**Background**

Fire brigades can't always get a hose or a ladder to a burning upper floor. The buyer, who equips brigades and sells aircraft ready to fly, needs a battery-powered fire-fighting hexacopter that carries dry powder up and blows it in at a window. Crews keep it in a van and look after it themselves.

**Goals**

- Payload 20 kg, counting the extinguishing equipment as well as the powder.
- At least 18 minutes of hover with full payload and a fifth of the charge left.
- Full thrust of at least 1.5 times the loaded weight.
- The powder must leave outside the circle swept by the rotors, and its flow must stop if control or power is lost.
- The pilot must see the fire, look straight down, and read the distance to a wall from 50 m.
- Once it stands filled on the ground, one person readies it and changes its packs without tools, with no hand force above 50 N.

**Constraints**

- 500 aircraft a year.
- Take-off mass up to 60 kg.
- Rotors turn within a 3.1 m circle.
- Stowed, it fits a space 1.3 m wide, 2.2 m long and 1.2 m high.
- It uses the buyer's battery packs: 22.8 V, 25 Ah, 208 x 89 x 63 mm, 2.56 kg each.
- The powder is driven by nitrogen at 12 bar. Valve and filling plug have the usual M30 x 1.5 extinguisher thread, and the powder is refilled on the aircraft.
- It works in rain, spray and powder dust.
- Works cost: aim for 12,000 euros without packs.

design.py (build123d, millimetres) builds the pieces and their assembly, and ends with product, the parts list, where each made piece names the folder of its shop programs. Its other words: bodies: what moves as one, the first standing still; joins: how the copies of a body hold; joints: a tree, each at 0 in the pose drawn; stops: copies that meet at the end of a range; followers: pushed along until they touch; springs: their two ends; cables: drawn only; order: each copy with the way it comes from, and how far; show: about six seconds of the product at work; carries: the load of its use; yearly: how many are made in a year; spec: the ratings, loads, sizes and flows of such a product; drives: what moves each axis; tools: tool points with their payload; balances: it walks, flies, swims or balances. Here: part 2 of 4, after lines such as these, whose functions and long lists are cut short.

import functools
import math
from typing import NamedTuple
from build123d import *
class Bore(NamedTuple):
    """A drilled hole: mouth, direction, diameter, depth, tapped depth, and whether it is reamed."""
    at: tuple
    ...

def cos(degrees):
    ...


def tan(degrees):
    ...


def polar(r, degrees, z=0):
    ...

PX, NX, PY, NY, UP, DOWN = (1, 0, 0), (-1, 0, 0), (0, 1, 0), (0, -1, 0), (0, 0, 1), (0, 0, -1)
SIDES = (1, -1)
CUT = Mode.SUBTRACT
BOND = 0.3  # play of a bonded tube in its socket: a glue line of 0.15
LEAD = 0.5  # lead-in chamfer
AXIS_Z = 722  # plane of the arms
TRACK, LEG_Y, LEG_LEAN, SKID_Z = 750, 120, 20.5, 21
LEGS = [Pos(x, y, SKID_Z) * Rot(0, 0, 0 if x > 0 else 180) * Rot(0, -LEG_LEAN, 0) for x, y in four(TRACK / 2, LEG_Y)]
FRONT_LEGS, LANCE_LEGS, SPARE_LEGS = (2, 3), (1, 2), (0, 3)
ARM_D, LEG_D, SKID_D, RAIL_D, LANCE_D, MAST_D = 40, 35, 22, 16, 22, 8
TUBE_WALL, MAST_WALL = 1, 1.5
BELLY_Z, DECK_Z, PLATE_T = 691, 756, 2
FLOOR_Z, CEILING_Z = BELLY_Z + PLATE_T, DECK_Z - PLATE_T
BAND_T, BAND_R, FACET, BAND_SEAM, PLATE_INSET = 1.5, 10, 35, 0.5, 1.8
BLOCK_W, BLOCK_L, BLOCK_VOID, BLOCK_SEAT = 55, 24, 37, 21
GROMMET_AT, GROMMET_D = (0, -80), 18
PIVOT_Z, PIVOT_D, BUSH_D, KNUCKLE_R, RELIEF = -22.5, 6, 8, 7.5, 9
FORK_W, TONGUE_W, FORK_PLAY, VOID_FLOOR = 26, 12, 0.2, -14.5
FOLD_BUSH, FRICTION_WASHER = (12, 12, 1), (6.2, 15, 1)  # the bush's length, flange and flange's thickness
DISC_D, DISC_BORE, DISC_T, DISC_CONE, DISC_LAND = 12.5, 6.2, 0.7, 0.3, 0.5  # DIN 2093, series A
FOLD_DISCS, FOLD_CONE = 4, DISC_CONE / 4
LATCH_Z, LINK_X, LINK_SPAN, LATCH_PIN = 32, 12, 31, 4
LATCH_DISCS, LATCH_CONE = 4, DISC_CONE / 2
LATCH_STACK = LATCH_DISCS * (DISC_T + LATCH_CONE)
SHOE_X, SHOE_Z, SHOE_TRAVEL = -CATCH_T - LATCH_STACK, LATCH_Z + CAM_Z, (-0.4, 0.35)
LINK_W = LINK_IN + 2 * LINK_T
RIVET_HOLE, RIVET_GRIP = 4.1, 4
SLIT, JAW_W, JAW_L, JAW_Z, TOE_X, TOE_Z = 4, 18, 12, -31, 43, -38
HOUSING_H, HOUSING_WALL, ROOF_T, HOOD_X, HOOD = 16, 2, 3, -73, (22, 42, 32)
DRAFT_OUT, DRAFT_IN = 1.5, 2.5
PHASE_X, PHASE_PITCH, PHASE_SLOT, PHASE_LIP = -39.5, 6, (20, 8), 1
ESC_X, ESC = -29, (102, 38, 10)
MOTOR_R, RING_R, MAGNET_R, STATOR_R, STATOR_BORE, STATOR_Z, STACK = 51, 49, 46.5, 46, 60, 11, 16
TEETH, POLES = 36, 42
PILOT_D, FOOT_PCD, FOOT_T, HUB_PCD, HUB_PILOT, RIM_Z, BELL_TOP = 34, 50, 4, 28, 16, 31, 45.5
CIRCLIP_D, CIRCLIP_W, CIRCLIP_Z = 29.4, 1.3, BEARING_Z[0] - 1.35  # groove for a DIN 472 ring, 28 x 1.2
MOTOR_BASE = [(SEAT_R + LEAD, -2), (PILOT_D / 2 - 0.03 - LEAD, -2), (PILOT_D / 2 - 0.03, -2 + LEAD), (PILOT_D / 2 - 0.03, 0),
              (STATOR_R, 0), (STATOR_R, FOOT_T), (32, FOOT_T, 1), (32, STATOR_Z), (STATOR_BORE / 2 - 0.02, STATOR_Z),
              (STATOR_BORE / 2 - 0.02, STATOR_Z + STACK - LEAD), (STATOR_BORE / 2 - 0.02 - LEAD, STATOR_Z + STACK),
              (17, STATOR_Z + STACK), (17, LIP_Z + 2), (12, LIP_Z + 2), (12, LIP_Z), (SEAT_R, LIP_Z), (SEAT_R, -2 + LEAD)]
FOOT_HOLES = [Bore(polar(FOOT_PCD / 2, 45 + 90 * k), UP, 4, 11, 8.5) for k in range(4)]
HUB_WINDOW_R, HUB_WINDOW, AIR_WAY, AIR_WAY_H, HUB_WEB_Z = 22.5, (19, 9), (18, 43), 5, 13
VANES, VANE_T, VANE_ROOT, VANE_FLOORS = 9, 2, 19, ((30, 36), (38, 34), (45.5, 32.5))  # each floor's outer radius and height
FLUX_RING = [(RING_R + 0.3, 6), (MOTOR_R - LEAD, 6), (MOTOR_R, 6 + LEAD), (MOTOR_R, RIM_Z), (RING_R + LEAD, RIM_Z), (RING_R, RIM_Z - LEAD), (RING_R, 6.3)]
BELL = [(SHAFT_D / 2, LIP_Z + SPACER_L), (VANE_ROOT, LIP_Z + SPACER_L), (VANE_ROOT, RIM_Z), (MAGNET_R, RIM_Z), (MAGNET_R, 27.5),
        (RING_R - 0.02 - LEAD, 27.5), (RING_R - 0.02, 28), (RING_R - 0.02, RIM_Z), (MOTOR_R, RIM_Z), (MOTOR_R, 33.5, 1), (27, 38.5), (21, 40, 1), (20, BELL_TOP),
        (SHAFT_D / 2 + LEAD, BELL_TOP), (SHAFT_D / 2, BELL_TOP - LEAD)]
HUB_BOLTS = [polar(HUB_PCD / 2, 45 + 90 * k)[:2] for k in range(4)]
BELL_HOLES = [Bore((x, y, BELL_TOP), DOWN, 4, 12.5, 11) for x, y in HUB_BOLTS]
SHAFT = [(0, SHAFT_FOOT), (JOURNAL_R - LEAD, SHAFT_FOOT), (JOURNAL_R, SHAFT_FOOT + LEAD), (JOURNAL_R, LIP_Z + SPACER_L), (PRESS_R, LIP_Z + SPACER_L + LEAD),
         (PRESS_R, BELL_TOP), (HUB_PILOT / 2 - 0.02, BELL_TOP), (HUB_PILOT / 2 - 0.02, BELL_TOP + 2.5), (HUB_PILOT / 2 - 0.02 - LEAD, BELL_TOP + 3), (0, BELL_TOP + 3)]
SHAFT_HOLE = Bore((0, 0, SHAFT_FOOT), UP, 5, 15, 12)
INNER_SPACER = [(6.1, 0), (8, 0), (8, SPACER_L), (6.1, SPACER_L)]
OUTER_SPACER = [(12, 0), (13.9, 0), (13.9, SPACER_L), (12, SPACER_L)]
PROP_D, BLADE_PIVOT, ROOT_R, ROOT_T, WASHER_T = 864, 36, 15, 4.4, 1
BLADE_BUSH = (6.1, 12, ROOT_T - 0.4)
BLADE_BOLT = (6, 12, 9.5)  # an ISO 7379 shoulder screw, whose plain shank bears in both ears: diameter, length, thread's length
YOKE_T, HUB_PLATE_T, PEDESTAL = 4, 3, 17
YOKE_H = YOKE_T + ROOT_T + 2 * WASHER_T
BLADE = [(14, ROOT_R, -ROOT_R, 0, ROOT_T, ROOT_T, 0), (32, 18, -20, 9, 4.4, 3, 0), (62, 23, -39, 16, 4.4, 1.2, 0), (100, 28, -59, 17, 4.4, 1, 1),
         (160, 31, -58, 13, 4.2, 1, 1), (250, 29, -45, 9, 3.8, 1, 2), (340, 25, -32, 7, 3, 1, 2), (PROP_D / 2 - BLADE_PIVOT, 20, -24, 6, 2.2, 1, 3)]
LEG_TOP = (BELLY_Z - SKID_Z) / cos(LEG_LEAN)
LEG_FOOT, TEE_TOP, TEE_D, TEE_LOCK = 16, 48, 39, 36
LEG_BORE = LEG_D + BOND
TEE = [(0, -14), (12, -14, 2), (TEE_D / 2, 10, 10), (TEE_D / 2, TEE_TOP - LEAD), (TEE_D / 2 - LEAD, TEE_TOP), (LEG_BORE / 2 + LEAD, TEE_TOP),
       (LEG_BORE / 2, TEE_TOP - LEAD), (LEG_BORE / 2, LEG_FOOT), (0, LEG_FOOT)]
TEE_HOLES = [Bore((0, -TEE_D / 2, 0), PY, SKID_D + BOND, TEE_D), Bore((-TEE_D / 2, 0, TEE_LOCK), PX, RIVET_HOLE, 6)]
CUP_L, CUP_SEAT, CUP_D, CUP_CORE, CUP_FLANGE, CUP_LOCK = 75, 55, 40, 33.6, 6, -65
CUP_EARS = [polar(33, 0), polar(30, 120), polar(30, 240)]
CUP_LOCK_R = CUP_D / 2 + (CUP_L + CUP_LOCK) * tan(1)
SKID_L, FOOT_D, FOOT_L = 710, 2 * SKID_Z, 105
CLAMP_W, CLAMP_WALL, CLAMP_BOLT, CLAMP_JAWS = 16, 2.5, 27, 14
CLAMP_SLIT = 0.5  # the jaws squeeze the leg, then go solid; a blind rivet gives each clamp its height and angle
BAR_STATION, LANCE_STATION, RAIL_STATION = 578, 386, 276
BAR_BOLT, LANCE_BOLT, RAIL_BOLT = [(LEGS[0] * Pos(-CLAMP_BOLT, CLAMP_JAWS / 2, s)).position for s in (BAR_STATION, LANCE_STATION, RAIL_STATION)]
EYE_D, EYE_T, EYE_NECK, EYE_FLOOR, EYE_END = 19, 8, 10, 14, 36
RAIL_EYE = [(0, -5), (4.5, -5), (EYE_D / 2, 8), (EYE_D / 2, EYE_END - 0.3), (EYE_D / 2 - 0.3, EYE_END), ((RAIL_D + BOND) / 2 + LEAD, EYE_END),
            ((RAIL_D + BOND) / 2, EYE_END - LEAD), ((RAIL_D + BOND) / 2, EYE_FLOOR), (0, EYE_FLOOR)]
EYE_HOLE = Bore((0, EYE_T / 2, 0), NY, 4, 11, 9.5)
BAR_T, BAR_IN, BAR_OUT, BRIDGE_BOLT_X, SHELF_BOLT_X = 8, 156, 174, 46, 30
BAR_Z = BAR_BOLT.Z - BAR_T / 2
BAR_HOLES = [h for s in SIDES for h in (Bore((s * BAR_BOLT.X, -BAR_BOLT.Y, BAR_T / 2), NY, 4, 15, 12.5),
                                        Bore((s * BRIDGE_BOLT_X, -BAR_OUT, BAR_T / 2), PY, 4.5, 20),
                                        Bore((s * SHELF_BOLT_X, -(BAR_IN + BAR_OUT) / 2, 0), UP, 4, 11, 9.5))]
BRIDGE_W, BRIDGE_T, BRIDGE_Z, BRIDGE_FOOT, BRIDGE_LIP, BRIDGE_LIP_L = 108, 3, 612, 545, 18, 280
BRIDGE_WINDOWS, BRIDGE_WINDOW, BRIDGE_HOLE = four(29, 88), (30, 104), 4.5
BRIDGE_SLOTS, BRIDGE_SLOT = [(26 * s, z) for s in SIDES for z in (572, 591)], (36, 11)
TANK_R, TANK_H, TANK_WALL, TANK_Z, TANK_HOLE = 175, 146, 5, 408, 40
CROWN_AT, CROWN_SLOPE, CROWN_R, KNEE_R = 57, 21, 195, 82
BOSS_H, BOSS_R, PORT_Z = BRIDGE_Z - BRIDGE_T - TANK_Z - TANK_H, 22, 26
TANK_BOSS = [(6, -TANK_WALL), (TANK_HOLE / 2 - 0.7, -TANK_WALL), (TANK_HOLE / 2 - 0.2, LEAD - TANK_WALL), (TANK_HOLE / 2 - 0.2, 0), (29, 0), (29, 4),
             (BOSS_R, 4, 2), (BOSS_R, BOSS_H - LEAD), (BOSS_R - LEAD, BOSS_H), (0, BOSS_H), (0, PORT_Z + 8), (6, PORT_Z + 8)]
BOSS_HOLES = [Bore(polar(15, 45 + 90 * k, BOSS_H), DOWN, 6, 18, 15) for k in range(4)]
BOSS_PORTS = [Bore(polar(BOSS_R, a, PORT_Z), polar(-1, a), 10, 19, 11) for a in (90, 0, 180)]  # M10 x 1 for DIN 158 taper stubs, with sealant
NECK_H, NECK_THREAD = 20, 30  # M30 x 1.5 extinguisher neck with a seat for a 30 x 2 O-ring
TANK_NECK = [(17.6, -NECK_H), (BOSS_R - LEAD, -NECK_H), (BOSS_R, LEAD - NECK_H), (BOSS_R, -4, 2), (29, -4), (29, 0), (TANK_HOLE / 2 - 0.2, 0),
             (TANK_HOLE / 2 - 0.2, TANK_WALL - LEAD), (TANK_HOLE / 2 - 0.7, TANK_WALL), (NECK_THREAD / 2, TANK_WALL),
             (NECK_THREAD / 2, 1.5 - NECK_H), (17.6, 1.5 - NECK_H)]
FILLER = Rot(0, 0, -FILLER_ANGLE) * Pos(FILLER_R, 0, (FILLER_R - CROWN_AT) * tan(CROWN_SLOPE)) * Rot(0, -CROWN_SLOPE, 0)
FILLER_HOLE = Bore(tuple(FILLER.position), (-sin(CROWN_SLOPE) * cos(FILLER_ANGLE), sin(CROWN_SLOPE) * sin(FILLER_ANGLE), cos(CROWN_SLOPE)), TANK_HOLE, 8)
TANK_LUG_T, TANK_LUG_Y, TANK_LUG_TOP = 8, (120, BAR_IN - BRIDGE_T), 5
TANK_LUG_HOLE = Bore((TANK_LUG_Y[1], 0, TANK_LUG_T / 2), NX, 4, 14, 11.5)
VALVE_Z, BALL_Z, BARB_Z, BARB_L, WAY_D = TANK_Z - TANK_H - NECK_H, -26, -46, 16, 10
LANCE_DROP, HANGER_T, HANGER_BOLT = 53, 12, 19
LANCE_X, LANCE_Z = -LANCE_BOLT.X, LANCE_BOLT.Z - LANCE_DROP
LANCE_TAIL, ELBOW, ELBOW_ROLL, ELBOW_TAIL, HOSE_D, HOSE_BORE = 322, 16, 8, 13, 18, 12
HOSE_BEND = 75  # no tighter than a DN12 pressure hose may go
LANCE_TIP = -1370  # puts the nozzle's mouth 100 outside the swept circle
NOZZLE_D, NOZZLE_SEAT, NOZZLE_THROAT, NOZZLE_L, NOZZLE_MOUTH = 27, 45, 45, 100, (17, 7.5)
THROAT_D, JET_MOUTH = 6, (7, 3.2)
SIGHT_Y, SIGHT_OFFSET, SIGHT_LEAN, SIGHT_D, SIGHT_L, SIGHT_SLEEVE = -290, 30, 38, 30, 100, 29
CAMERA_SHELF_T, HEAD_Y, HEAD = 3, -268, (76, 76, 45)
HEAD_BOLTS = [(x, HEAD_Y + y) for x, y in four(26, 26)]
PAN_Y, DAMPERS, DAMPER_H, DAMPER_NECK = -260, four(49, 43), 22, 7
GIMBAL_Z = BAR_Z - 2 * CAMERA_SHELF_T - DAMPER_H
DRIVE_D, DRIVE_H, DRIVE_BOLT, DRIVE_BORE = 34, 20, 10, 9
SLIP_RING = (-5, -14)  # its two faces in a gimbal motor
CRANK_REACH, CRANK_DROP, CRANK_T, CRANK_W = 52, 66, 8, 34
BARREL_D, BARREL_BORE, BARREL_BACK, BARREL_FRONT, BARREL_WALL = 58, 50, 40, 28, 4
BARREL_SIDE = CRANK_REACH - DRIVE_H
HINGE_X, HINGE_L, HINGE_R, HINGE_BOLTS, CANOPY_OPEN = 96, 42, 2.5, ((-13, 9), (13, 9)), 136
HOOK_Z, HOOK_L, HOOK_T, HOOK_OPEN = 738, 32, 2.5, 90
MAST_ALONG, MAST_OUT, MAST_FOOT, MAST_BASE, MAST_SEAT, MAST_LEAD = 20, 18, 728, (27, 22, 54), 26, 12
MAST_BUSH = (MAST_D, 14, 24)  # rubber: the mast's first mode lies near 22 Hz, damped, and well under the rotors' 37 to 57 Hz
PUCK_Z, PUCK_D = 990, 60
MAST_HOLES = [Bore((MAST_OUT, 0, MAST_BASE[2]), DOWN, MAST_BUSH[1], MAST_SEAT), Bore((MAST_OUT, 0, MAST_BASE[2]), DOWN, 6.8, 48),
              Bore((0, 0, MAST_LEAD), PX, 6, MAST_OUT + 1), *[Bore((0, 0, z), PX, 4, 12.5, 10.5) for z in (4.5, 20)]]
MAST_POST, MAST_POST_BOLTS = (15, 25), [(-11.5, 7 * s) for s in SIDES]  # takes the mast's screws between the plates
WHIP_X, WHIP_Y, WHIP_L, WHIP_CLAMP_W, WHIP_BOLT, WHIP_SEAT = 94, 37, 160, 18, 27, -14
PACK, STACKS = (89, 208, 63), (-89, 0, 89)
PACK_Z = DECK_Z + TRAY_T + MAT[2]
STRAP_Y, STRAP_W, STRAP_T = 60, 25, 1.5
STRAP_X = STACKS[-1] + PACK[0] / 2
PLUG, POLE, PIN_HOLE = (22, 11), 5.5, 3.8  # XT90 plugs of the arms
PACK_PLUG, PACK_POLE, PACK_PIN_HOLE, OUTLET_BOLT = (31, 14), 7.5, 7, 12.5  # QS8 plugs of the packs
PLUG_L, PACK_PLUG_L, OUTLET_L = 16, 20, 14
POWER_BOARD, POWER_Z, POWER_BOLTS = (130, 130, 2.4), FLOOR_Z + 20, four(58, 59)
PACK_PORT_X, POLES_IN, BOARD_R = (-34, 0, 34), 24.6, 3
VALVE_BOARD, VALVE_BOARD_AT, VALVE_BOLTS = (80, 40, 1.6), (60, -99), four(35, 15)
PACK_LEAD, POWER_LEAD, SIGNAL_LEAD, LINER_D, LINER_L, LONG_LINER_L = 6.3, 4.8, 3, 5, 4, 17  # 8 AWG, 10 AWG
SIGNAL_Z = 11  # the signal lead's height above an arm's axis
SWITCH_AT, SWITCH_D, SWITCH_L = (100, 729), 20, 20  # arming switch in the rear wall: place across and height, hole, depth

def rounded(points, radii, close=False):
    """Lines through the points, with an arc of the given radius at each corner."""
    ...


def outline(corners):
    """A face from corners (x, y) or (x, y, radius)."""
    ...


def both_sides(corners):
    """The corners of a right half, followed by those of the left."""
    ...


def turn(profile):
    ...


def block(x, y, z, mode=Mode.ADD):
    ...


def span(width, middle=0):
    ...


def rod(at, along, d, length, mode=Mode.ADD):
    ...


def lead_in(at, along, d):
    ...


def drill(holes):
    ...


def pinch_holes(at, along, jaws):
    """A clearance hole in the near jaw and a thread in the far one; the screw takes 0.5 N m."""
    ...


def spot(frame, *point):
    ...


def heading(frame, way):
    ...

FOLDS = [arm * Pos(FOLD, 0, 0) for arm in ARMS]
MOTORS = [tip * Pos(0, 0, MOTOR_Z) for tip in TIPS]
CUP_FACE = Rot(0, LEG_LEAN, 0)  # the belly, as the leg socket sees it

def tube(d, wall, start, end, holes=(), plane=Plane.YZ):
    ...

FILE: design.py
# ---- Motors and propellers
def make_motor_base():
    with BuildPart() as base:
        turn(MOTOR_BASE)
        with BuildSketch():
            with PolarLocations(HUB_WINDOW_R, 4):
                SlotOverall(*HUB_WINDOW, rotation=90)
            with PolarLocations(38.5, 7, start_angle=-135, angular_range=315):
                SlotOverall(20, 9, rotation=90)
            with Locations((-STATOR_R, 0)):  # way for the phase leads and their grommet
                RectangleRounded(25, 26, 4.5)
        extrude(amount=STATOR_Z + STACK, mode=CUT)
        with BuildSketch():
            with PolarLocations(sum(AIR_WAY) / 2, 4):
                RectangleRounded(AIR_WAY[1] - AIR_WAY[0], HUB_WINDOW[0], HUB_WINDOW[1] / 2)
        extrude(amount=AIR_WAY_H, mode=CUT)
        with BuildSketch(Plane.XY.offset(HUB_WEB_Z)):
            Circle(HUB_WINDOW_R + HUB_WINDOW[1] / 2)
            Circle(HUB_WINDOW_R - HUB_WINDOW[1] / 2, mode=CUT)
        extrude(amount=STACK, mode=CUT)
        rod((0, 0, CIRCLIP_Z), UP, CIRCLIP_D, CIRCLIP_W, CUT)
        drill(FOOT_HOLES)
    return base.part


def make_bell():
    with BuildPart() as bell:
        turn(BELL)
        for r, floor in VANE_FLOORS:
            with BuildSketch(Plane.XY.offset(RIM_Z)) as pockets:
                Circle(r)
                with PolarLocations(VANE_ROOT - 1, VANES):
                    Rectangle(r, VANE_T, align=(Align.MIN, Align.CENTER), mode=CUT)
                fillet([v for v in pockets.vertices() if math.hypot(v.X, v.Y) > r - 1], 3.2)
            extrude(amount=floor - RIM_Z, mode=CUT)
        drill(BELL_HOLES)
    return bell.part


def make_flux_ring():
    with BuildPart() as ring:
        turn(FLUX_RING)
    return ring.part


def make_motor_shaft():
    with BuildPart() as shaft:
        turn(SHAFT)
        drill([SHAFT_HOLE])
    return shaft.part


def make_inner_spacer():
    with BuildPart() as spacer:
        turn(INNER_SPACER)
    return spacer.part


def make_outer_spacer():
    with BuildPart() as spacer:
        turn(OUTER_SPACER)
    return spacer.part


def hub_outline():
    return outline(both_sides([(14, -16, 14), (26, -11, 14), (BLADE_PIVOT + 11, -11, 11), (BLADE_PIVOT + 11, 11, 11), (26, 11, 14), (14, 16, 14)]))


def hub_holes(top, ear):
    pivots = [Bore((s * BLADE_PIVOT, 0, ear), DOWN, BLADE_BOLT[0], ear + 1, reamed=True) for s in SIDES]
    return [Bore((x, y, top), DOWN, 4.3, top + 1) for x, y in HUB_BOLTS] + pivots


def make_hub_yoke():
    with BuildPart() as yoke:
        extrude(hub_outline(), YOKE_H)
        for s in SIDES:
            block((s * PEDESTAL, s * 2 * BLADE_PIVOT), span(40), (YOKE_T, YOKE_H), CUT)
        rod((0, 0, 0), UP, HUB_PILOT, YOKE_H, CUT)
        lead_in((0, 0, 0), UP, HUB_PILOT)
        drill(hub_holes(YOKE_H, YOKE_T))
    return yoke.part


def make_hub_plate():
    with BuildPart() as plate:
        extrude(hub_outline(), HUB_PLATE_T)
        rod((0, 0, 0), UP, 12, HUB_PLATE_T, CUT)
        drill(hub_holes(HUB_PLATE_T, HUB_PLATE_T))
    return plate.part


def blade_rows(count=26):
    """The blade's table at even steps, on smooth curves that don't overshoot it."""
    rates = [[(v - u) / (b[0] - a[0]) for u, v in zip(a, b)] for a, b in zip(BLADE, BLADE[1:])]
    slopes = [rates[0], *([2 * p * q / (p + q) if p * q > 0 else 0 for p, q in zip(a, b)] for a, b in zip(rates, rates[1:])), rates[-1]]
    rows = []
    for i in range(count):
        x = BLADE[0][0] + (BLADE[-1][0] - BLADE[0][0]) * i / (count - 1)
        k = max(j for j, row in enumerate(BLADE[:-1]) if row[0] <= x)
        h = BLADE[k + 1][0] - BLADE[k][0]
        t = (x - BLADE[k][0]) / h
        rows.append([(1 + 2 * t) * (1 - t) ** 2 * a + t * (1 - t) ** 2 * h * p + t * t * (3 - 2 * t) * b + t * t * (t - 1) * h * q
                     for a, b, p, q in zip(BLADE[k], BLADE[k + 1], slopes[k], slopes[k + 1])])
    return rows


def aerofoil(row, hand, side):
    """Points from the leading to the trailing edge: side 1 is the upper face, -1 the lower."""
    x, leading, trailing, angle, thick, edge, rise = row
    points = []
    for u in (0, 0.05, 0.15, 0.3, 0.5, 0.75, 1):
        y, full = leading + (trailing - leading) * u, 2.6 * math.sqrt(u) * (1 - u)
        camber = (thick - edge) * 3 * u * (1 - u)
        points.append(Vector(x, hand * y, rise + y * tan(angle) + camber + side * (edge + (thick - edge) * full) / 2))
    return points


def blade_root():
    return outline([(BLADE[0][0], ROOT_R), (-ROOT_R, ROOT_R, ROOT_R - 3), (-ROOT_R, -ROOT_R, ROOT_R - 3), (BLADE[0][0], -ROOT_R)])


def blade(hand):
    sections = []
    for row in blade_rows():
        upper, lower = aerofoil(row, hand, 1), aerofoil(row, hand, -1)
        chord = [abs(p.Y - upper[0].Y) / abs(upper[-1].Y - upper[0].Y) for p in upper]
        sections.append(Face(Wire([Edge.make_spline(upper, parameters=chord), Edge.make_line(upper[-1], lower[-1]),
                                   Edge.make_spline(lower, parameters=chord), Edge.make_line(lower[0], upper[0])])))
    with BuildPart() as wing:
        loft(sections)
        extrude(blade_root(), ROOT_T / 2, both=True)
        rod((0, 0, ROOT_T / 2), DOWN, BLADE_BUSH[1] + 0.1, ROOT_T, CUT)
    return wing.part


def make_blade_bush():
    return make_ring(*BLADE_BUSH)


def make_blade_ccw():
    return blade(1)


def make_blade_cw():
    return blade(-1)


# ---- Landing gear
def leg_socket_casting():
    """The die draws along the leg; the flange lies against the belly."""
    reach = CUP_L + 25
    with BuildPart() as casting:
        ears = [spot(CUP_FACE, (1.28 if x > 0 else 1.5) * x, 1.28 * y, -CUP_FLANGE / 2)[:2] + (7,) for x, y, _ in CUP_EARS]
        waists = [(*polar(27, a)[:2], 24) for a in (60, 300)]
        with BuildSketch(Plane.XY.offset(20)):
            add(outline([ears[0], waists[0], *ears[1:], waists[1]]))
            offset(amount=1.5)
        extrude(amount=-50, taper=DRAFT_OUT)
        split(bisect_by=Plane(CUP_FACE).offset(-CUP_FLANGE))
        turn([(0, -CUP_L), (CUP_D / 2, -CUP_L), (CUP_D / 2 + reach * tan(1), 25), (0, 25)])
        split(bisect_by=Plane(CUP_FACE), keep=Keep.BOTTOM)
        fillet(casting.faces().filter_by(Plane(CUP_FACE)).sort_by(SortBy.AREA)[0].inner_wires()[0].edges(), 0.7)
        with Locations((0, 0, -CUP_L)):
            Cone(CUP_CORE / 2, CUP_CORE / 2 - reach * tan(1), reach, align=(Align.CENTER, Align.CENTER, Align.MIN), mode=CUT)
    return casting.part


def leg_socket_holes():
    ears = [Bore(spot(CUP_FACE, *ear), heading(CUP_FACE, DOWN), 5, CUP_FLANGE + 3.5, CUP_FLANGE + 2) for ear in CUP_EARS]
    return ears + [Bore((s * (CUP_LOCK_R + 0.1), 0, CUP_LOCK), (-s, 0, 0), RIVET_HOLE, 7) for s in SIDES]


def make_leg_socket():
    with BuildPart() as socket:
        add(leg_socket_casting())
        rod((0, 0, -CUP_L), UP, LEG_BORE, CUP_SEAT, CUT)
        lead_in((0, 0, -CUP_L), UP, LEG_BORE)
        drill(leg_socket_holes())
    return socket.part


LEG_END = LEG_TOP - CUP_L + CUP_SEAT
LEG_LOCKS = [(-1, TEE_LOCK), (1, RAIL_STATION), (1, LANCE_STATION), (1, BAR_STATION), (1, LEG_TOP + CUP_LOCK), (-1, LEG_TOP + CUP_LOCK)]
LEG_HOLES = [Bore((s * LEG_D / 2, 0, z), (-s, 0, 0), RIVET_HOLE, 4) for s, z in LEG_LOCKS]


def make_leg():
    return tube(LEG_D, TUBE_WALL, LEG_FOOT, LEG_END, LEG_HOLES, Plane.XY)


def make_tee():
    with BuildPart() as tee:
        turn(TEE)
        drill(TEE_HOLES)
    return tee.part


def make_skid():
    return tube(SKID_D, TUBE_WALL, *span(SKID_L))


def make_skid_sleeve():
    return tube(FOOT_D, (FOOT_D - SKID_D) / 2, *span(FOOT_L))


def clamp_section(bore, bolt, slit=SLIT):
    """A slit ring whose jaws point to -x."""
    with BuildSketch() as section:
        Circle(bore / 2 + CLAMP_WALL)
        add(outline([(0, CLAMP_JAWS / 2), (-bolt - 5.5, CLAMP_JAWS / 2, 1), (-bolt - 5.5, -CLAMP_JAWS / 2, 1), (0, -CLAMP_JAWS / 2)]))
        fillet([v for v in section.vertices() if -bolt < v.X < 0], 3.2)
        Circle(bore / 2, mode=CUT)
        Rectangle(2 * bolt, slit, align=(Align.MAX, Align.CENTER), mode=CUT)
    return section.sketch


def clamp_lead_ins(bore, width):
    for s in SIDES:
        lead_in((0, 0, s * width / 2), (0, 0, -s), bore)


CLAMP_HOLE = Bore((-CLAMP_BOLT, CLAMP_JAWS / 2, 0), NY, 4.5, CLAMP_JAWS + 1)
CLAMP_LOCK = Bore((LEG_D / 2 + CLAMP_WALL, 0, 0), NX, RIVET_HOLE, 5)


def make_leg_clamp():
    with BuildPart() as clamp:
        extrude(clamp_section(LEG_D, CLAMP_BOLT, CLAMP_SLIT), CLAMP_W / 2, both=True)
        clamp_lead_ins(LEG_D, CLAMP_W)
        drill([CLAMP_HOLE, CLAMP_LOCK])
    return clamp.part


def make_rail_eye():
    with BuildPart() as eye:
        turn(RAIL_EYE)
        for s in SIDES:
            block(span(EYE_D + 1), (s * EYE_T / 2, s * EYE_D), (-EYE_NECK, EYE_NECK), CUT)
        drill([EYE_HOLE])
    return eye.part


def make_rail():
    return tube(RAIL_D, TUBE_WALL, *span(2 * round(RAIL_BOLT.X - EYE_FLOOR - 1)))


def cross_bar_outline():
    x, y = BAR_BOLT.X, -BAR_BOLT.Y
    return outline(both_sides([(x - 7, -BAR_OUT, 20), (x + 21, -146, 3), (x + 4.5, y - 9, 4), (x + 4.5, y), (x - 7, y), (x - 7, -147, 8), (x - 16, -BAR_IN, 8)]))


def make_cross_bar():
    with BuildPart() as bar:
        extrude(cross_bar_outline(), BAR_T)
        drill(BAR_HOLES)
    return bar.part


# ---- Powder module
def make_bridge():
    t, under = BRIDGE_T, BRIDGE_Z - BRIDGE_T
    with BuildPart() as bridge:
        with BuildSketch(Plane.YZ):
            add(outline(both_sides([(BAR_IN - t, under, t), (BAR_IN - t, BRIDGE_FOOT), (BAR_IN, BRIDGE_FOOT), (BAR_IN, BRIDGE_Z, 2 * t)])))
        extrude(amount=BRIDGE_W / 2, both=True)
        with BuildSketch(Plane.XZ):
            x, low = BRIDGE_W / 2 + t, BRIDGE_Z - BRIDGE_LIP
            add(outline(both_sides([(x, under, t), (x, low), (x + t, low), (x + t, BRIDGE_Z, 2 * t)])))
        extrude(amount=BRIDGE_LIP_L / 2, both=True)
        with BuildSketch(Plane.XY.offset(under)):
            with Locations(BRIDGE_WINDOWS):
                RectangleRounded(*BRIDGE_WINDOW, 4)
            with Locations([h.at[:2] for h in BOSS_HOLES]):
                Circle(3.3)
        extrude(amount=t, mode=CUT)
        with BuildSketch(Plane.XZ):
            with Locations(BRIDGE_SLOTS):
                RectangleRounded(*BRIDGE_SLOT, 3)
            with Locations([(s * BRIDGE_BOLT_X, BAR_BOLT.Z) for s in SIDES]):
                Circle(BRIDGE_HOLE / 2)
        extrude(amount=BAR_OUT, both=True, mode=CUT)
    return bridge.part


def tank_line(inset):
    """The tank's wall from the centre hole to the seam: a flat, a crown, a knee and the barrel."""
    start = CROWN_AT - inset * tan(CROWN_SLOPE / 2)
    return [(TANK_HOLE / 2, inset, 0), (start, inset, CROWN_R - inset),
            (TANK_R - inset, inset + (TANK_R - inset - start) * tan(CROWN_SLOPE), KNEE_R - inset), (TANK_R - inset, TANK_H, 0)]


def make_tank_half():
    with BuildPart() as half:
        turn(tank_line(0) + tank_line(TANK_WALL)[::-1])
    return half.part


def make_upper_tank_half():
    with BuildPart() as half:
        add(make_tank_half())
        drill([FILLER_HOLE])
    return half.part


def make_tank_lug():
    """It stands on the tank's knee; x runs fore and aft from the tank's axis, y upward from the bridge's screws."""
    corner, (near, far) = tank_line(0)[2], TANK_LUG_Y
    knee_r, knee_z = TANK_R - KNEE_R, TANK_Z + TANK_H - corner[1] - KNEE_R * tan(45 - CROWN_SLOPE / 2) - BAR_BOLT.Z
    seat = [(y, knee_z + math.sqrt((KNEE_R + 0.05) ** 2 - (math.hypot(BRIDGE_BOLT_X - TANK_LUG_T / 2, y) - knee_r) ** 2)) for y in (near, (near + far) / 2, far)]
    with BuildPart() as lug:
        with BuildSketch():
            with BuildLine():
                ThreePointArc(*seat)
                add(rounded([seat[2], (far, TANK_LUG_TOP), (far - 18, TANK_LUG_TOP), seat[0]], (0, 1, 4, 0)))
            make_face()
        extrude(amount=TANK_LUG_T, dir=UP)
        drill([TANK_LUG_HOLE])
    return lug.part


def make_tank_boss():
    with BuildPart() as boss:
        turn(TANK_BOSS)
        drill(BOSS_HOLES + BOSS_PORTS)
    return boss.part


def make_tank_neck():
    with BuildPart() as neck:
        turn(TANK_NECK)
    return neck.part


def hanger_holes():
    return [Bore((LANCE_DROP, 0, HANGER_T / 2), DOWN, 4, HANGER_T + 3, HANGER_T + 1.5), *pinch_holes((-HANGER_BOLT, 0, 0), NY, CLAMP_JAWS)]


def make_lance_hanger():
    with BuildPart() as hanger:
        with BuildSketch() as section:
            add(clamp_section(LANCE_D, HANGER_BOLT))
            add(outline([(LANCE_D / 2 + 1, -4.5), (LANCE_DROP + 4.5, -4.5, 4.5), (LANCE_DROP + 4.5, 4.5, 4.5), (LANCE_D / 2 + 1, 4.5)]))
            fillet([v for v in section.vertices() if LANCE_D / 2 + 1 < v.X < LANCE_D], 10)
        extrude(amount=HANGER_T / 2, both=True)
        clamp_lead_ins(LANCE_D, HANGER_T)
        drill(hanger_holes())
    return hanger.part


def make_lance():
    return tube(LANCE_D, TUBE_WALL, LANCE_TIP, LANCE_TAIL)


def make_nozzle():
    """A socket for the lance, a cone down to the throat, and a flat fan mouth."""
    waist, throat, bore = 10.5, THROAT_D / 2, (LANCE_D + BOND) / 2
    with BuildPart() as nozzle:
        turn([(bore + LEAD, -NOZZLE_SEAT), (NOZZLE_D / 2, -NOZZLE_SEAT), (NOZZLE_D / 2, 10), (waist, 25), (waist, NOZZLE_THROAT),
              (throat, NOZZLE_THROAT), (throat, NOZZLE_THROAT - THROAT_D), (LANCE_D / 2 - TUBE_WALL, 0), (bore, 0), (bore, LEAD - NOZZLE_SEAT)])
        for r, mouth, mode in ((waist, NOZZLE_MOUTH, Mode.ADD), (throat, JET_MOUTH, CUT)):
            with BuildSketch(Plane.XY.offset(NOZZLE_THROAT)):
                Circle(r)
            with BuildSketch(Plane.XY.offset(NOZZLE_L)):
                Ellipse(*mouth)
            loft(mode=mode)
    return nozzle.part


def make_sight_holder():
    """A sleeve on the lance, with a cup for the aiming camera."""
    with BuildPart() as holder:
        sleeve_at, cup_at = Plane.XY, Plane((0, SIGHT_OFFSET, 0))
        for plane, d, length, mode in ((sleeve_at, SIGHT_SLEEVE, 60, Mode.ADD), (cup_at, SIGHT_D + 6, 34, Mode.ADD),
                                       (sleeve_at, LANCE_D + 0.2, 60, CUT), (cup_at.offset(4), SIGHT_D + 0.4, 30, CUT)):
            with BuildSketch(plane):
                Circle(d / 2)
            extrude(amount=length, taper=-1 if mode == CUT else 0.6, mode=mode)
        fillet([e for e in holder.edges().filter_by(GeomType.CIRCLE, reverse=True) if 5 < abs(e.center().X) < 10], 1.5)
        lead_in((0, 0, 0), UP, LANCE_D + 0.2)
        drill([Bore((x, SIGHT_OFFSET, 0), UP, d, 4) for x, d in ((-DRIVE_BOLT, 3.4), (0, 6), (DRIVE_BOLT, 3.4))])
    return holder.part


# ---- Cameras and antennas
def make_camera_shelf():
    with BuildPart() as shelf:
        with BuildSketch():
            add(outline(both_sides([(34, HEAD_Y - 37, 4), (34, -200, 10), (58, -BAR_OUT, 3), (58, -BAR_IN - 1, 3)])))
            for x, y in DAMPERS[:2]:
                with Locations((0, PAN_Y)):
                    SlotCenterToCenter(2 * math.hypot(x, y), 14, rotation=math.degrees(math.atan2(y, x)))
            with Locations([(x, PAN_Y + y) for x, y in DAMPERS]):
                Circle(DAMPER_NECK / 2, mode=CUT)
            with Locations((0, PAN_Y)):
                Circle(LINER_D / 2, mode=CUT)
            with Locations(HEAD_BOLTS):
                Circle(1.7, mode=CUT)
            with Locations([(s * SHELF_BOLT_X, -(BAR_IN + BAR_OUT) / 2) for s in SIDES]):
                Circle(2.25, mode=CUT)
        extrude(amount=CAMERA_SHELF_T)
    return shelf.part


def make_gimbal_plate():
    with BuildPart() as plate:
        with BuildSketch():
            Circle(DRIVE_D / 2 + 4)
            for x, y in DAMPERS[:2]:
                SlotCenterToCenter(2 * math.hypot(x, y), 14, rotation=math.degrees(math.atan2(y, x)))
            with Locations(DAMPERS):
                Circle(DAMPER_NECK / 2, mode=CUT)
            Circle(LINER_D / 2, mode=CUT)
            with Locations([(s * DRIVE_BOLT, 0) for s in SIDES]):
                Circle(1.7, mode=CUT)
        extrude(amount=CAMERA_SHELF_T)
    return plate.part


def make_gimbal_arm():
    """A crank from one motor's rotor, above the origin, to the next one's stator; the lead lies in a groove along its back."""
    back, r = CRANK_REACH + CRANK_T, CRANK_W / 2
    with BuildPart() as arm:
        with BuildSketch(Plane.YZ):
            add(outline([(0, 0), (0, -CRANK_T), (CRANK_REACH, -CRANK_T, 22), (CRANK_REACH, -CRANK_DROP), (back, -CRANK_DROP), (back, 0, 22 + CRANK_T)]))
        extrude(amount=r, both=True)
        rod((0, 0, 0), DOWN, CRANK_W, CRANK_T)
        rod((CRANK_REACH * Vector(PY) + Vector(0, 0, -CRANK_DROP)), PY, CRANK_W, CRANK_T)
        with BuildSketch(Plane.YZ):
            add(outline([(0, 1), (0, -5.5), (back - 5.5, -5.5, 24.5), (back - 5.5, -CRANK_DROP), (back + 1, -CRANK_DROP), (back + 1, 1)]))
        extrude(amount=2, both=True, mode=CUT)
        for x, d in ((-DRIVE_BOLT, 3.4), (0, DRIVE_BORE), (DRIVE_BOLT, 3.4)):
            drill([Bore((x, 0, 0), DOWN, d, CRANK_T), Bore((x, back, -CRANK_DROP), NY, d, CRANK_T)])
    return arm.part


def make_camera_barrel():
    with BuildPart() as barrel:
        rod((0, BARREL_BACK, 0), NY, BARREL_D, BARREL_BACK + BARREL_FRONT)
        fillet(barrel.edges().sort_by(Axis.Y)[-1], 5)
        rod((-BARREL_SIDE, 0, 0), PX, DRIVE_D, 15)
        rod((0, -BARREL_FRONT, 0), PY, BARREL_BORE, BARREL_BACK + BARREL_FRONT - BARREL_WALL, CUT)
        lead_in((0, -BARREL_FRONT, 0), PY, BARREL_BORE)
        rod((-BARREL_SIDE, 0, 0), PX, DRIVE_BORE, 15, CUT)
        for s in SIDES:  # the motor's screws are driven through the far wall
            drill([Bore((-BARREL_SIDE, 0, s * DRIVE_BOLT), PX, 3.4, BARREL_WALL), Bore((BARREL_WALL - BARREL_SIDE, 0, s * DRIVE_BOLT), PX, 6.2, BARREL_D),
                   Bore((s * DRIVE_BOLT, BARREL_BACK, 0), NY, 3.4, BARREL_WALL)])
    return barrel.part


def make_mast_base():
    with BuildPart() as base:
        with BuildSketch():
            length, half = MAST_BASE[0], MAST_BASE[1] / 2
            add(outline([(0, -half), (length, -half, 9), (length, half, 9), (0, half)]))
        extrude(amount=MAST_BASE[2])
        drill(MAST_HOLES)
    return base.part


def mast_post_holes():
    ends = [Bore((x, y, z - MAST_FOOT), way, 4, 9.5, 7.5) for z, way in ((FLOOR_Z, UP), (CEILING_Z, DOWN)) for x, y in MAST_POST_BOLTS]
    return ends + [Bore((-BAND_T, *h.at[1:]), NX, 4.5 if h.thread else LINER_D, MAST_POST[0] + 2) for h in MAST_HOLES[2:]]


def make_mast_post():
    with BuildPart() as post:
        block((-BAND_T - MAST_POST[0], -BAND_T), span(MAST_POST[1]), (FLOOR_Z - MAST_FOOT, CEILING_Z - MAST_FOOT))
        drill(mast_post_holes())
    return post.part


def make_mast():
    return tube(MAST_D, MAST_WALL, MAST_BASE[2] - MAST_BUSH[2], PUCK_Z - MAST_FOOT - 20, plane=Plane.XY)


def whip_clamp_holes():
    return [Bore((-WHIP_SEAT, WHIP_Y, 0), NX, 6, 14, 8), Bore((0, WHIP_Y + 7, 0), NY, LINER_D, WHIP_Y - 11), *pinch_holes((-WHIP_BOLT, 0, 0), PY, CLAMP_JAWS)]


def make_antenna_clamp():
    with BuildPart() as clamp:
        with BuildSketch() as section:
            add(clamp_section(ARM_D, WHIP_BOLT))
            add(outline([(-7, 20), (0, 21), (-WHIP_SEAT, 17), (-WHIP_SEAT, WHIP_Y + 7, 2), (-7, WHIP_Y + 7, 3)]))
            Circle(ARM_D / 2, mode=CUT)
            fillet([v for v in section.vertices() if 15 < v.Y < 25], 3.2)
        extrude(amount=WHIP_CLAMP_W / 2, both=True)
        clamp_lead_ins(ARM_D, WHIP_CLAMP_W)
        drill(whip_clamp_holes())
    return clamp.part


# ---- Standard parts
def hexagon(across_flats, z0, z1, mode=Mode.ADD):
    extrude(Pos(0, 0, z0) * outline([polar(across_flats / 2 / cos(30), 60 * k)[:2] for k in range(6)]), z1 - z0, mode=mode)


@functools.cache
def make_screw(name):
    """An ISO 4762 cap screw or an ISO 7380 button head screw."""
    standard, size = name.split()
    d, length = map(float, size[1:].split("x"))
    shank = [(0, -length), (0.38 * d, -length), (d / 2, 0.12 * d - length), (d / 2, 0)]
    with BuildPart() as screw:
        if standard == "ISO4762":
            head, high, key = {3: (5.5, 3, 2.5), 4: (7, 4, 3), 5: (8.5, 5, 4), 6: (10, 6, 5)}[d]
            turn([*shank, (head / 2, 0), (head / 2, 0.9 * high), (0.45 * head, high), (0, high)])
        else:
            head, high, key = {3: (5.7, 1.65, 2), 4: (7.6, 2.2, 2.5), 5: (9.5, 2.75, 3)}[d]
            turn([*shank, (head / 2, 0), (head / 2, 0.15 * high), (0.38 * head, 0.7 * high, d / 2), (0.21 * head, high), (0, high)])
        hexagon(key, 0.45 * high, high, CUT)
    return screw.part


def make_lock_nut(d):
    flats, body, high = {3: (5.5, 2.4, 4), 4: (7, 3.2, 5), 5: (8, 4.7, 6.2)}[d]
    with BuildPart() as nut:
        hexagon(flats, 0, body)
        turn([(0, body), (0.47 * flats, body), (0.4 * flats, high), (0, high)])
        rod((0, 0, 0), UP, d, high, CUT)
    return nut.part


def make_clinch_nut(d):
    shank, body, high = {3: (4.2, 6.3, 1.5), 4: (5.4, 7.9, 2)}[d]
    with BuildPart() as nut:
        turn([(d / 2, -0.9), (shank / 2, -0.9), (shank / 2, 0), (body / 2, 0), (body / 2, high), (d / 2, high)])
    return nut.part


def make_ring(bore, outside, width):
    """A washer, a bush, a ferrule or one ring of a bearing."""
    return tube(outside, (outside - bore) / 2, 0, width, plane=Plane.XY)


def make_standoff(d, flats, length):
    with BuildPart() as standoff:
        hexagon(flats, 0, length)
        rod((0, 0, 0), UP, d, length, CUT)
    return standoff.part


def make_rivet():
    """A blind rivet as set: it fills its hole and bulges behind the tube's wall."""
    r = RIVET_HOLE / 2
    with BuildPart() as rivet:
        turn([(0, -6.5), (r, -6.5), (2.7, -RIVET_GRIP - 1, 0.8), (r, 0.3 - RIVET_GRIP), (r, 0), (4, 0), (4, 0.3), (2.6, 1.3, 3), (1.2, 1.3), (1.2, 0), (0, 0)])
    return rivet.part


def make_clip(outside, bore, gap, thickness):
    with BuildPart() as clip:
        with BuildSketch():
            Circle(outside / 2)
            Circle(bore / 2, mode=CUT)
            Rectangle(outside, gap, align=(Align.MIN, Align.CENTER), mode=CUT)
        extrude(amount=thickness)
    return clip.part


HOOK_SHIM = 0.2
HOOK_GRIP = WASHER_T + HOOK_T + 0.7 + HOOK_SHIM  # the wave washer, 1.1 high when free, works in 0.7

def make_shoulder_screw():
    with BuildPart() as screw:
        turn([(0, -5), (2, -5), (2, 0), (2.5, 0), (2.5, HOOK_GRIP), (4.5, HOOK_GRIP), (4.5, HOOK_GRIP + 3), (0, HOOK_GRIP + 3)])
        rod((0, 0, 0), DOWN, 5, BAND_T - 0.9)
        hexagon(3, HOOK_GRIP + 1, HOOK_GRIP + 3, CUT)
    return screw.part


def make_blade_bolt():
    (d, shank, thread_l), head, high = BLADE_BOLT, 10, 4.5
    with BuildPart() as screw:
        turn([(0, -shank - thread_l), (1.9, -shank - thread_l), (2.5, 0.6 - shank - thread_l), (2.5, -shank), (d / 2 - 0.01, -shank), (d / 2 - 0.01, 0),
              (head / 2, 0), (head / 2, high - 0.4), (head / 2 - 0.4, high), (0, high)])
        hexagon(3, high - 2.4, high, CUT)
    return screw.part


def make_fold_bush():
    length, flange, t = FOLD_BUSH
    with BuildPart() as bush:
        turn([(PIVOT_D / 2 + 0.01, -t), (flange / 2, -t), (flange / 2, 0), (BUSH_D / 2 + 0.02, 0), (BUSH_D / 2 + 0.02, length - t), (PIVOT_D / 2 + 0.01, length - t)])
    return bush.part


def make_fold_spring():
    """Nested disc springs, as fitted."""
    inner, outer, t = DISC_BORE / 2, DISC_D / 2, FOLD_DISCS * DISC_T
    with BuildPart() as pack:
        turn([(inner, FOLD_CONE), (outer - DISC_LAND, 0), (outer, 0), (outer, t), (inner + DISC_LAND, t + FOLD_CONE), (inner, t + FOLD_CONE)])
    return pack.part


def make_latch_spring():
    """Disc springs in series, as fitted; they bear on each other over a narrow land."""
    inner, outer, high = DISC_BORE / 2, DISC_D / 2, DISC_T + LATCH_CONE
    outside = [p for k in range(0, LATCH_DISCS, 2) for p in ((outer, k * high + DISC_T), (inner + DISC_LAND, (k + 1) * high), (outer, (k + 1) * high + LATCH_CONE))]
    inside = [p for k in range(2, LATCH_DISCS, 2) for p in ((inner, k * high - LATCH_CONE), (outer - DISC_LAND, k * high), (inner, k * high + LATCH_CONE))]
    with BuildPart() as stack:
        turn([(inner, LATCH_CONE), (outer - DISC_LAND, 0), (outer, 0), *outside, (outer, LATCH_STACK), (outer - DISC_LAND, LATCH_STACK),
              (inner, LATCH_STACK - LATCH_CONE), *inside[::-1]])
    return stack.part


def make_phase_grommet():
    with BuildPart() as grommet:
        for z, high, lip in ((-ROOF_T - PHASE_LIP, PHASE_LIP, PHASE_LIP), (-ROOF_T, ROOF_T, 0), (0, PHASE_LIP, PHASE_LIP)):
            with BuildSketch(Plane.XY.offset(z)):
                SlotOverall(PHASE_SLOT[0] + 2 * lip, PHASE_SLOT[1] + 2 * lip, rotation=90)
                with GridLocations(1, PHASE_PITCH, 1, 3):
                    Circle(POWER_LEAD / 2, mode=CUT)
            extrude(amount=high)
    return grommet.part


def arm_seal(side):
    """A slit rubber plug that closes an arm's tube at the bay, round its leads; a side arm's also passes the antenna's lead."""
    face = -BAND_T - BLOCK_L
    leads = [(s * POLE, PORT_LEVEL - AXIS_Z, POWER_LEAD) for s in SIDES] + [(0, SIGNAL_Z, SIGNAL_LEAD)] + [(12, 0, 1.4)] * side
    with BuildPart() as seal:
        rod((face - 1.5, 0, 0), PX, BLOCK_VOID + 4, 1.5)
        rod((face, 0, 0), PX, BLOCK_VOID + 0.1, 4)
        drill([Bore((face - 2, y, z), PX, d, 7) for y, z, d in leads])
    return seal.part


def make_arming_switch():
    r = SWITCH_D / 2
    with BuildPart() as switch:
        turn([(0, -SWITCH_L), (r - 2, -SWITCH_L), (r + 0.4, -BAND_T), (r, -BAND_T), (r, 0), (r + 1.5, 0), (r + 1.5, 2), (0, 2)])
        block(span(8), span(13), (1, 5))
    return switch.part


def make_o_ring():
    with BuildPart() as ring:
        Torus(NECK_THREAD / 2 + 1, 1)
    return ring.part


def make_grommet():
    r = GROMMET_D / 2
    with BuildPart() as grommet:
        turn([(r - 2, -2), (r + 2, -2, 1), (r + 2, 0), (r, 0), (r, PLATE_T), (r + 2, PLATE_T), (r + 2, PLATE_T + 2, 1), (r - 2, PLATE_T + 2)])
    return grommet.part


def make_damper():
    r, end = DAMPER_NECK / 2, DAMPER_H / 2
    half = [(1.5, end + 5), (4.5, end + 5), (5, end + CAMERA_SHELF_T), (r, end + CAMERA_SHELF_T), (r, end), (7, end), (7, end - 2), (5, end - 3)]
    with BuildPart() as damper:
        turn([*half, (11, 0, 7), *[(x, -z) for x, z in reversed(half)]])
    return damper.part


def hinge_leaf(way):
    """A leaf of the friction hinge: the upper one (1) has the middle knuckle, the lower one (-1) the outer two and the pin."""
    third, half = HINGE_L / 3, HINGE_L / 2
    knuckles = [span(third - 0.4)] if way > 0 else [span(third, s * third) for s in SIDES]
    with BuildPart() as leaf:
        with BuildSketch(Plane.XZ.offset(-HINGE_R)):
            add(outline(both_sides([(half, way * 2.6), (half, way * 13.5, 2)])))
            with Locations([(x, way * z) for x, z in HINGE_BOLTS]):
                Circle(1.7, mode=CUT)
        extrude(amount=1.5)
        for x in knuckles:
            rod((x[0], 0, 0), PX, 2 * HINGE_R - 0.2, x[1] - x[0])
            block(x, (1, HINGE_R), (0, way * 3))
        rod((-HINGE_L / 2, 0, 0), PX, 2.5 if way < 0 else 2.55, HINGE_L, Mode.ADD if way < 0 else CUT)
    return leaf.part


# ---- Bought units
def make_stator():
    with BuildPart() as stator:
        with BuildSketch(Plane.XY.offset(STATOR_Z)):
            Circle(STATOR_R)
            Circle(STATOR_R - 1.2, mode=CUT)
            with PolarLocations(STATOR_R, TEETH, start_angle=180 / TEETH):
                Rectangle(4, 1.8, mode=CUT)
            with PolarLocations(39, TEETH):
                Rectangle(12.5, 3)
            Circle(34)
            Circle(STATOR_BORE / 2, mode=CUT)
        extrude(amount=STACK)
        with BuildSketch(Plane.XY.offset(STATOR_Z - 3)):
            with PolarLocations(0, TEETH):
                add(outline([(35, -2.6), (44, -3.4), (44, 3.4), (35, 2.6)]))
        extrude(amount=STACK + 6)
        block(span(7, PHASE_X), span(3 * PHASE_PITCH + 1), (FOOT_T + 1, STATOR_Z - 2))  # phase terminals
        lead_in((0, 0, STATOR_Z), UP, STATOR_BORE)
    return stator.part


def make_magnet_ring():
    with BuildPart() as ring:
        with BuildSketch(Plane.XY.offset(STATOR_Z)):
            Circle(RING_R - 0.03)
            Circle(MAGNET_R, mode=CUT)
            with PolarLocations(MAGNET_R, POLES):
                Rectangle(4, 1.2, mode=CUT)
        extrude(amount=STACK)
    return ring.part


def make_speed_controller():
    with BuildPart() as esc:
        with BuildSketch():
            with Locations((ESC_X, 0)):
                RectangleRounded(*ESC[:2], 3)
        extrude(amount=ESC[2])
        for s in SIDES:  # its capacitors stand in the housing's hood
            rod((HOOD_X, 8 * s, ESC[2]), UP, 13, 17)
    return esc.part


def make_battery():
    with BuildPart() as pack:
        block(span(PACK[0]), span(PACK[1]), (0, PACK[2]))
        fillet(pack.edges(), 4)
    return pack.part


def make_strap():
    top = PACK_Z + 2 * PACK[2]
    with BuildPart() as strap:
        with BuildSketch(Plane.XZ):
            for t, mode in ((STRAP_T, Mode.ADD), (0, CUT)):
                add(outline(both_sides([(STRAP_X + t, DECK_Z - t, 0.4 + t), (STRAP_X + t, top + t, 4 + t)])), mode=mode)
        extrude(amount=STRAP_W / 2, both=True)
        block((STRAP_X + 1, STRAP_X + 9), span(STRAP_W + 6), span(34, top - PACK[2]))  # cam buckle
    return strap.part


def plug_nose(size):
    """Two bevelled corners key the plug."""
    x, y = size[0] / 2 - 1.5, size[1] / 2 - 1.5
    return outline([(x, -y), (x, y), (2.5 - x, y), (-x, y - 2.5), (-x, 2.5 - y), (2.5 - x, -y)])


def make_deck_socket():
    with BuildPart() as socket:
        with BuildSketch():
            RectangleRounded(PACK_PLUG[0] + 2, PACK_PLUG[1] + 3, 2)
            SlotOverall(2 * OUTLET_BOLT + 8, 10, rotation=90)
            with Locations([(0, s * OUTLET_BOLT) for s in SIDES]):
                Circle(1.7, mode=CUT)
        extrude(amount=3)
        with BuildSketch():
            RectangleRounded(*PACK_PLUG, 1.5)
        extrude(amount=-OUTLET_L)
        extrude(Pos(0, 0, 3) * plug_nose(PACK_PLUG), -10, mode=CUT)
    return socket.part


def make_board_socket(size, pole, hole):
    with BuildPart() as socket:
        block(span(size[0]), span(size[1]), (-20, 0))
        for s in SIDES:
            block(span(hole + 0.2, s * pole), span(hole - 0.2), (-POLES_IN - hole / 2 - 0.1, -20))
            rod((s * pole, 0, -POLES_IN), NY, hole - 0.2, size[1] / 2 + 3.5)
        extrude(plug_nose(size), -10, mode=CUT)
    return socket.part


def make_plug(size, length):
    with BuildPart() as plug:
        with BuildSketch():
            RectangleRounded(*size, 2)
        extrude(amount=length)
        extrude(offset(plug_nose(size), 0.02, kind=Kind.INTERSECTION), -9.5)
    return plug.part


def boxed(unit, fan=False):
    """A cased electronic unit, with slots or a fan in the lid."""
    length, width, height = unit[1]
    with BuildPart() as case:
        with BuildSketch():
            RectangleRounded(length, width, 4)
        extrude(amount=height)
        chamfer(case.edges().group_by(Axis.Z)[-1], 1)
        with BuildSketch(Plane.XY.offset(height)):
            if fan:
                Circle(16)
                Circle(6, mode=CUT)
                with PolarLocations(10, 7):
                    Rectangle(14, 1.5, rotation=25, mode=CUT)
            else:
                with GridLocations(1, 3, 1, 3):
                    Rectangle(length - 14, 1.5)
        extrude(amount=-2, mode=CUT)
    return case.part


def make_pad(length, width, thickness):
    with BuildPart() as pad:
        with BuildSketch():
            RectangleRounded(length, width, 4)
        extrude(amount=thickness)
    return pad.part


def board(size, bolts, poles=()):
    with BuildPart() as laminate:
        with BuildSketch():
            RectangleRounded(*size[:2], BOARD_R)
            with Locations(bolts):
                Circle(1.6, mode=CUT)
        extrude(amount=size[2])
        drill([Bore((x, y, 0), UP, d, size[2]) for (x, y, _), d in poles])
    return laminate.part


def make_power_board():
    kinds = ((PORTS, POLE, PIN_HOLE), (INLETS, PACK_POLE, PACK_PIN_HOLE))
    return board(POWER_BOARD, POWER_BOLTS, [(spot(socket, s * pole, 0, -POLES_IN), d) for sockets, pole, d in kinds for socket in sockets for s in SIDES])


def make_valve_board():
    return board(VALVE_BOARD, VALVE_BOLTS)


def make_puck():
    r = PUCK_D / 2
    with BuildPart() as puck:
        turn([(0, -8), (1.5, -8), (1.5, -20), ((MAST_D + BOND) / 2, -20), ((MAST_D + BOND) / 2, -32), (6.5, -32), (8, -18), (r, -18, 3), (r, -2, 4), (r - 10, 0), (0, 0)])
    return puck.part


def make_whip():
    with BuildPart() as whip:
        turn([(0, -WHIP_L), (2.5, -WHIP_L, 2), (5, -25), (5, 0), (3, 0), (3, 6), (2.3, 6), (2.3, 0.8 - WHIP_SEAT), (0, 0.8 - WHIP_SEAT)])
    return whip.part


HEAD_LENSES = [(-18, 27), (19, 9)]  # place across and diameter: rangefinder, pilot's camera


def make_sensor_head():
    with BuildPart() as head:
        block(span(HEAD[0]), span(HEAD[1], HEAD_Y), (0, HEAD[2]))
        fillet(head.edges().filter_by(Axis.Y), 3)
        for x, d in HEAD_LENSES:
            rod((x, HEAD_Y - HEAD[1] / 2, HEAD[2] / 2), NY, d + 4, 1.5)
            rod((x, HEAD_Y - HEAD[1] / 2 + 2, HEAD[2] / 2), NY, d, 4, CUT)
            with Locations((x, HEAD_Y - HEAD[1] / 2 + 0.7 * d - 1.5, HEAD[2] / 2)):
                Sphere(0.7 * d, rotation=(90, 0, 0))
        for x, y in HEAD_BOLTS:
            rod((x, y, 0), UP, 3, 7, CUT)
    return head.part


def make_gimbal_stator():
    """The fixed part of a gimbal motor; it hangs from z = 0."""
    with BuildPart() as stator:
        turn([(DRIVE_BORE / 2, 0), (DRIVE_BORE / 2, SLIP_RING[0]), *[(0, z) for z in SLIP_RING], (14, SLIP_RING[1]), (14, -6),
              (DRIVE_D / 2, -6), (DRIVE_D / 2, 0)])
        for s in SIDES:
            rod((s * DRIVE_BOLT, 0, 0), DOWN, 3, 6, CUT)
    return stator.part


def make_gimbal_rotor():
    with BuildPart() as rotor:
        turn([(DRIVE_BORE / 2, -14.05), (DRIVE_BORE / 2, -DRIVE_H), (DRIVE_D / 2, -DRIVE_H, 1), (DRIVE_D / 2, -6.5), (14.05, -6.5), (14.05, -14.05)])
        for s in SIDES:
            rod((s * DRIVE_BOLT, 0, -DRIVE_H), UP, 3, 5, CUT)
    return rotor.part


def make_camera():
    front = BARREL_BACK + BARREL_FRONT - BARREL_WALL + 0.3
    with BuildPart() as camera:
        turn([(0, 0), (22, 0), (22, front - 10), (24.7, front - 8), (24.7, front), (28, front), (28, front + 8, 2), (22, front + 8), (21, front + 6.5),
              (11, front + 6.5), (10, front + 4), (7, front + 4), (4, front + 5.5, 8), (0, front + 5.5)])
        for s in SIDES:
            rod((s * DRIVE_BOLT, 0, 0), UP, 3, 6, CUT)
    return camera.part


def make_sight():
    with BuildPart() as sight:
        turn([(0, 0), (SIGHT_D / 2, 0), (SIGHT_D / 2, SIGHT_L, 3), (4, SIGHT_L), (3, SIGHT_L - 3), (0, SIGHT_L - 3)])
        for s in SIDES:
            rod((s * DRIVE_BOLT, 0, 0), UP, 3, 6, CUT)
    return sight.part


ACTUATOR_END, VALVE_PLUG_L = 70, 22


def make_valve_body():
    with BuildPart() as body:
        turn([(0, 14), (0, BARB_Z - BARB_L), (HOSE_BORE / 2, BARB_Z - BARB_L), (HOSE_BORE / 2, BARB_Z), (14, BARB_Z), (19, BARB_Z + 5), (19, 0),
              (NECK_THREAD / 2, 0), (NECK_THREAD / 2, 14)])
        hexagon(41, -8, 0)
        rod((0, 0, BALL_Z), PY, 22, 28)
        with BuildSketch(Plane.XZ.offset(-26)):  # geared actuator
            with Locations((0, BALL_Z)):
                RectangleRounded(52, 44, 6)
        extrude(amount=26 - ACTUATOR_END)
        rod((0, 0, 14), DOWN, WAY_D, 90, CUT)
        with Locations((0, 0, BALL_Z)):
            Sphere(11.05, mode=CUT)
        rod((0, 0, BALL_Z), PY, 6.1, 40.1, CUT)
        rod((0, ACTUATOR_END, BALL_Z), NY, 8, 8, CUT)  # socket for the lead's plug
    return body.part


def make_valve_ball():
    with BuildPart() as ball:
        with Locations((0, 0, BALL_Z)):
            Sphere(11)
        rod((0, 0, BALL_Z), PY, 6, 40)
        rod((-12, 0, BALL_Z), PX, WAY_D, 24, CUT)
    return ball.part


def make_valve_plug():
    with BuildPart() as plug:
        turn([(0, -7.5), (4.02, -7.5), (4.02, 0), (6, 0), (6, 12), (3, VALVE_PLUG_L), (0, VALVE_PLUG_L)])
    return plug.part


def make_filler_plug():
    with BuildPart() as plug:
        turn([(0, 14), (0, -3), (BOSS_R - 2, -3), (BOSS_R - 2, 0), (NECK_THREAD / 2, 0), (NECK_THREAD / 2, 13), (NECK_THREAD / 2 - 1, 14)])
        hexagon(24, -11, -3)
    return plug.part


def fitting(head):
    """A fitting with an M10 x 1 stub and a hexagon; head: the profile beyond them."""
    with BuildPart() as unit:
        turn([(0, -8), (5, -8), (5, 6), *head])
        hexagon(14, 0, 6)
    return unit.part


def make_elbow():
    """Its spigot points to -y into the lance, its tail down into the hose."""
    with BuildPart() as elbow:
        rod((0, -ELBOW, 0), PY, LANCE_D + 2, ELBOW + 12)
        fillet(elbow.edges().sort_by(Axis.Y)[-1], 5)
        rod((0, 0, 0), NY, LANCE_D - 2 * TUBE_WALL - BOND, ELBOW + 30)
        rod((0, 0, 0), DOWN, HOSE_BORE, ELBOW_TAIL + BARB_L)
        rod((0, 6, 0), NY, WAY_D + 3, ELBOW + 36, CUT)
        rod((0, 0, 0), DOWN, WAY_D, ELBOW_TAIL + BARB_L, CUT)
    return elbow.part


ELBOW_AT = Pos(LANCE_X, LANCE_TAIL + ELBOW, LANCE_Z) * Rot(0, -ELBOW_ROLL, 0)
HOSE_ENDS = [Pos(0, 0, VALVE_Z + BARB_Z), ELBOW_AT * Pos(0, 0, -ELBOW_TAIL)]


def make_hose():
    start, end = HOSE_ENDS
    way = Wire(rounded([start.position, spot(start, 0, 0, -114), (-135, 185, 135), spot(end, 0, 0, -110), end.position], (0, *[HOSE_BEND] * 3, 0)))
    with BuildPart() as hose:
        with BuildSketch(Plane(start)):
            Circle(HOSE_D / 2)
            Circle(HOSE_BORE / 2, mode=CUT)
        sweep(path=way)
    return hose.part


# ---- Where each copy lies
def facing(at, way):
    """A place whose z axis points that way: a screw's head, a nut's crown."""
    return Plane(at, z_dir=way).location


def each(frames, *places):
    return [frame * place for frame in frames for place in places]


def lock_places(locks):
    return [facing(Vector(x, 0, 0) + Vector(way) * r, way) for x, way, r in locks]


def heads(holes, grip):
    """Screws that pass through a thickness of grip into these holes."""
    return [facing(Vector(h.at) - Vector(h.along) * grip, -Vector(h.along)) for h in holes]


def pair(z, way):
    return [facing((s * DRIVE_BOLT, 0, z), way) for s in SIDES]


def clamp_side(leg, station, outward):
    """On a leg clamp's bolt, at the jaw that faces the skid's end (1) or its middle (-1)."""
    x, y, z = spot(LEGS[leg], -CLAMP_BOLT, 0, station)
    way = outward * math.copysign(1, y)
    return facing((x, y + way * CLAMP_JAWS / 2, z), (0, way, 0))


HERE = Location()
ALONG_X, ALONG_Y, ACROSS = Rot(0, 90, 0), Rot(0, 0, 90), Rot(90, 0, 0)
HUBS = each(MOTORS, Pos(0, 0, BELL_TOP) * ALONG_Y)
PIVOTS = [Rot(0, 0, a) * Pos(BLADE_PIVOT, 0, 0) for a in (0, 180)]
BLADES = each(PIVOTS, Pos(0, 0, YOKE_T + WASHER_T + ROOT_T / 2))
CLAMPS = [(k, BAR_STATION) for k in range(4)] + [(k, LANCE_STATION) for k in LANCE_LEGS + SPARE_LEGS] + [(k, RAIL_STATION) for k in FRONT_LEGS]
LATCH_PINS = each(FOLDS, *[Pos(x, LINK_W / 2, LATCH_Z) * ACROSS for x in (LINK_X, LINK_X - LINK_SPAN)])
BARS = [Rot(0, 0, a) * Pos(0, 0, BAR_Z) for a in (0, 180)]
SKIDS = [Pos(s * TRACK / 2, 0, SKID_Z) * ALONG_Y for s in SIDES]
RAIL = Pos(0, -RAIL_BOLT.Y - EYE_T / 2, RAIL_BOLT.Z)
BOSS, VALVE = Pos(0, 0, TANK_Z + TANK_H), Pos(0, 0, VALVE_Z)
TANK_TOP = BOSS * Rot(180, 0, 0)
FILLER_MOUTH = TANK_TOP * FILLER * Pos(0, 0, -NECK_H)
FOLD_PINS = each(FOLDS, Pos(0, FORK_W / 2, PIVOT_Z) * ACROSS)
SHOES = each(FOLDS, Plane((SHOE_X, 0, SHOE_Z), x_dir=PY, z_dir=PX).location)
CLAMP_PLACES = [LEGS[k] * Pos(0, 0, station) for k, station in CLAMPS]
SIGHT = Pos(LANCE_X, SIGHT_Y, LANCE_Z) * Rot(0, SIGHT_LEAN, 0) * ACROSS
SHELF = Pos(0, 0, BAR_Z - CAMERA_SHELF_T)
NEXT_DRIVE = Pos(0, CRANK_REACH, -DRIVE_H - CRANK_DROP) * Rot(-90, 0, 0)
PAN = Pos(0, PAN_Y, GIMBAL_Z)
ROLL = PAN * NEXT_DRIVE
ROLL_OUT = ROLL * Rot(0, 0, 90)
TILT = ROLL_OUT * NEXT_DRIVE
BARREL = Pos(spot(TILT, 0, 0, -CRANK_REACH))
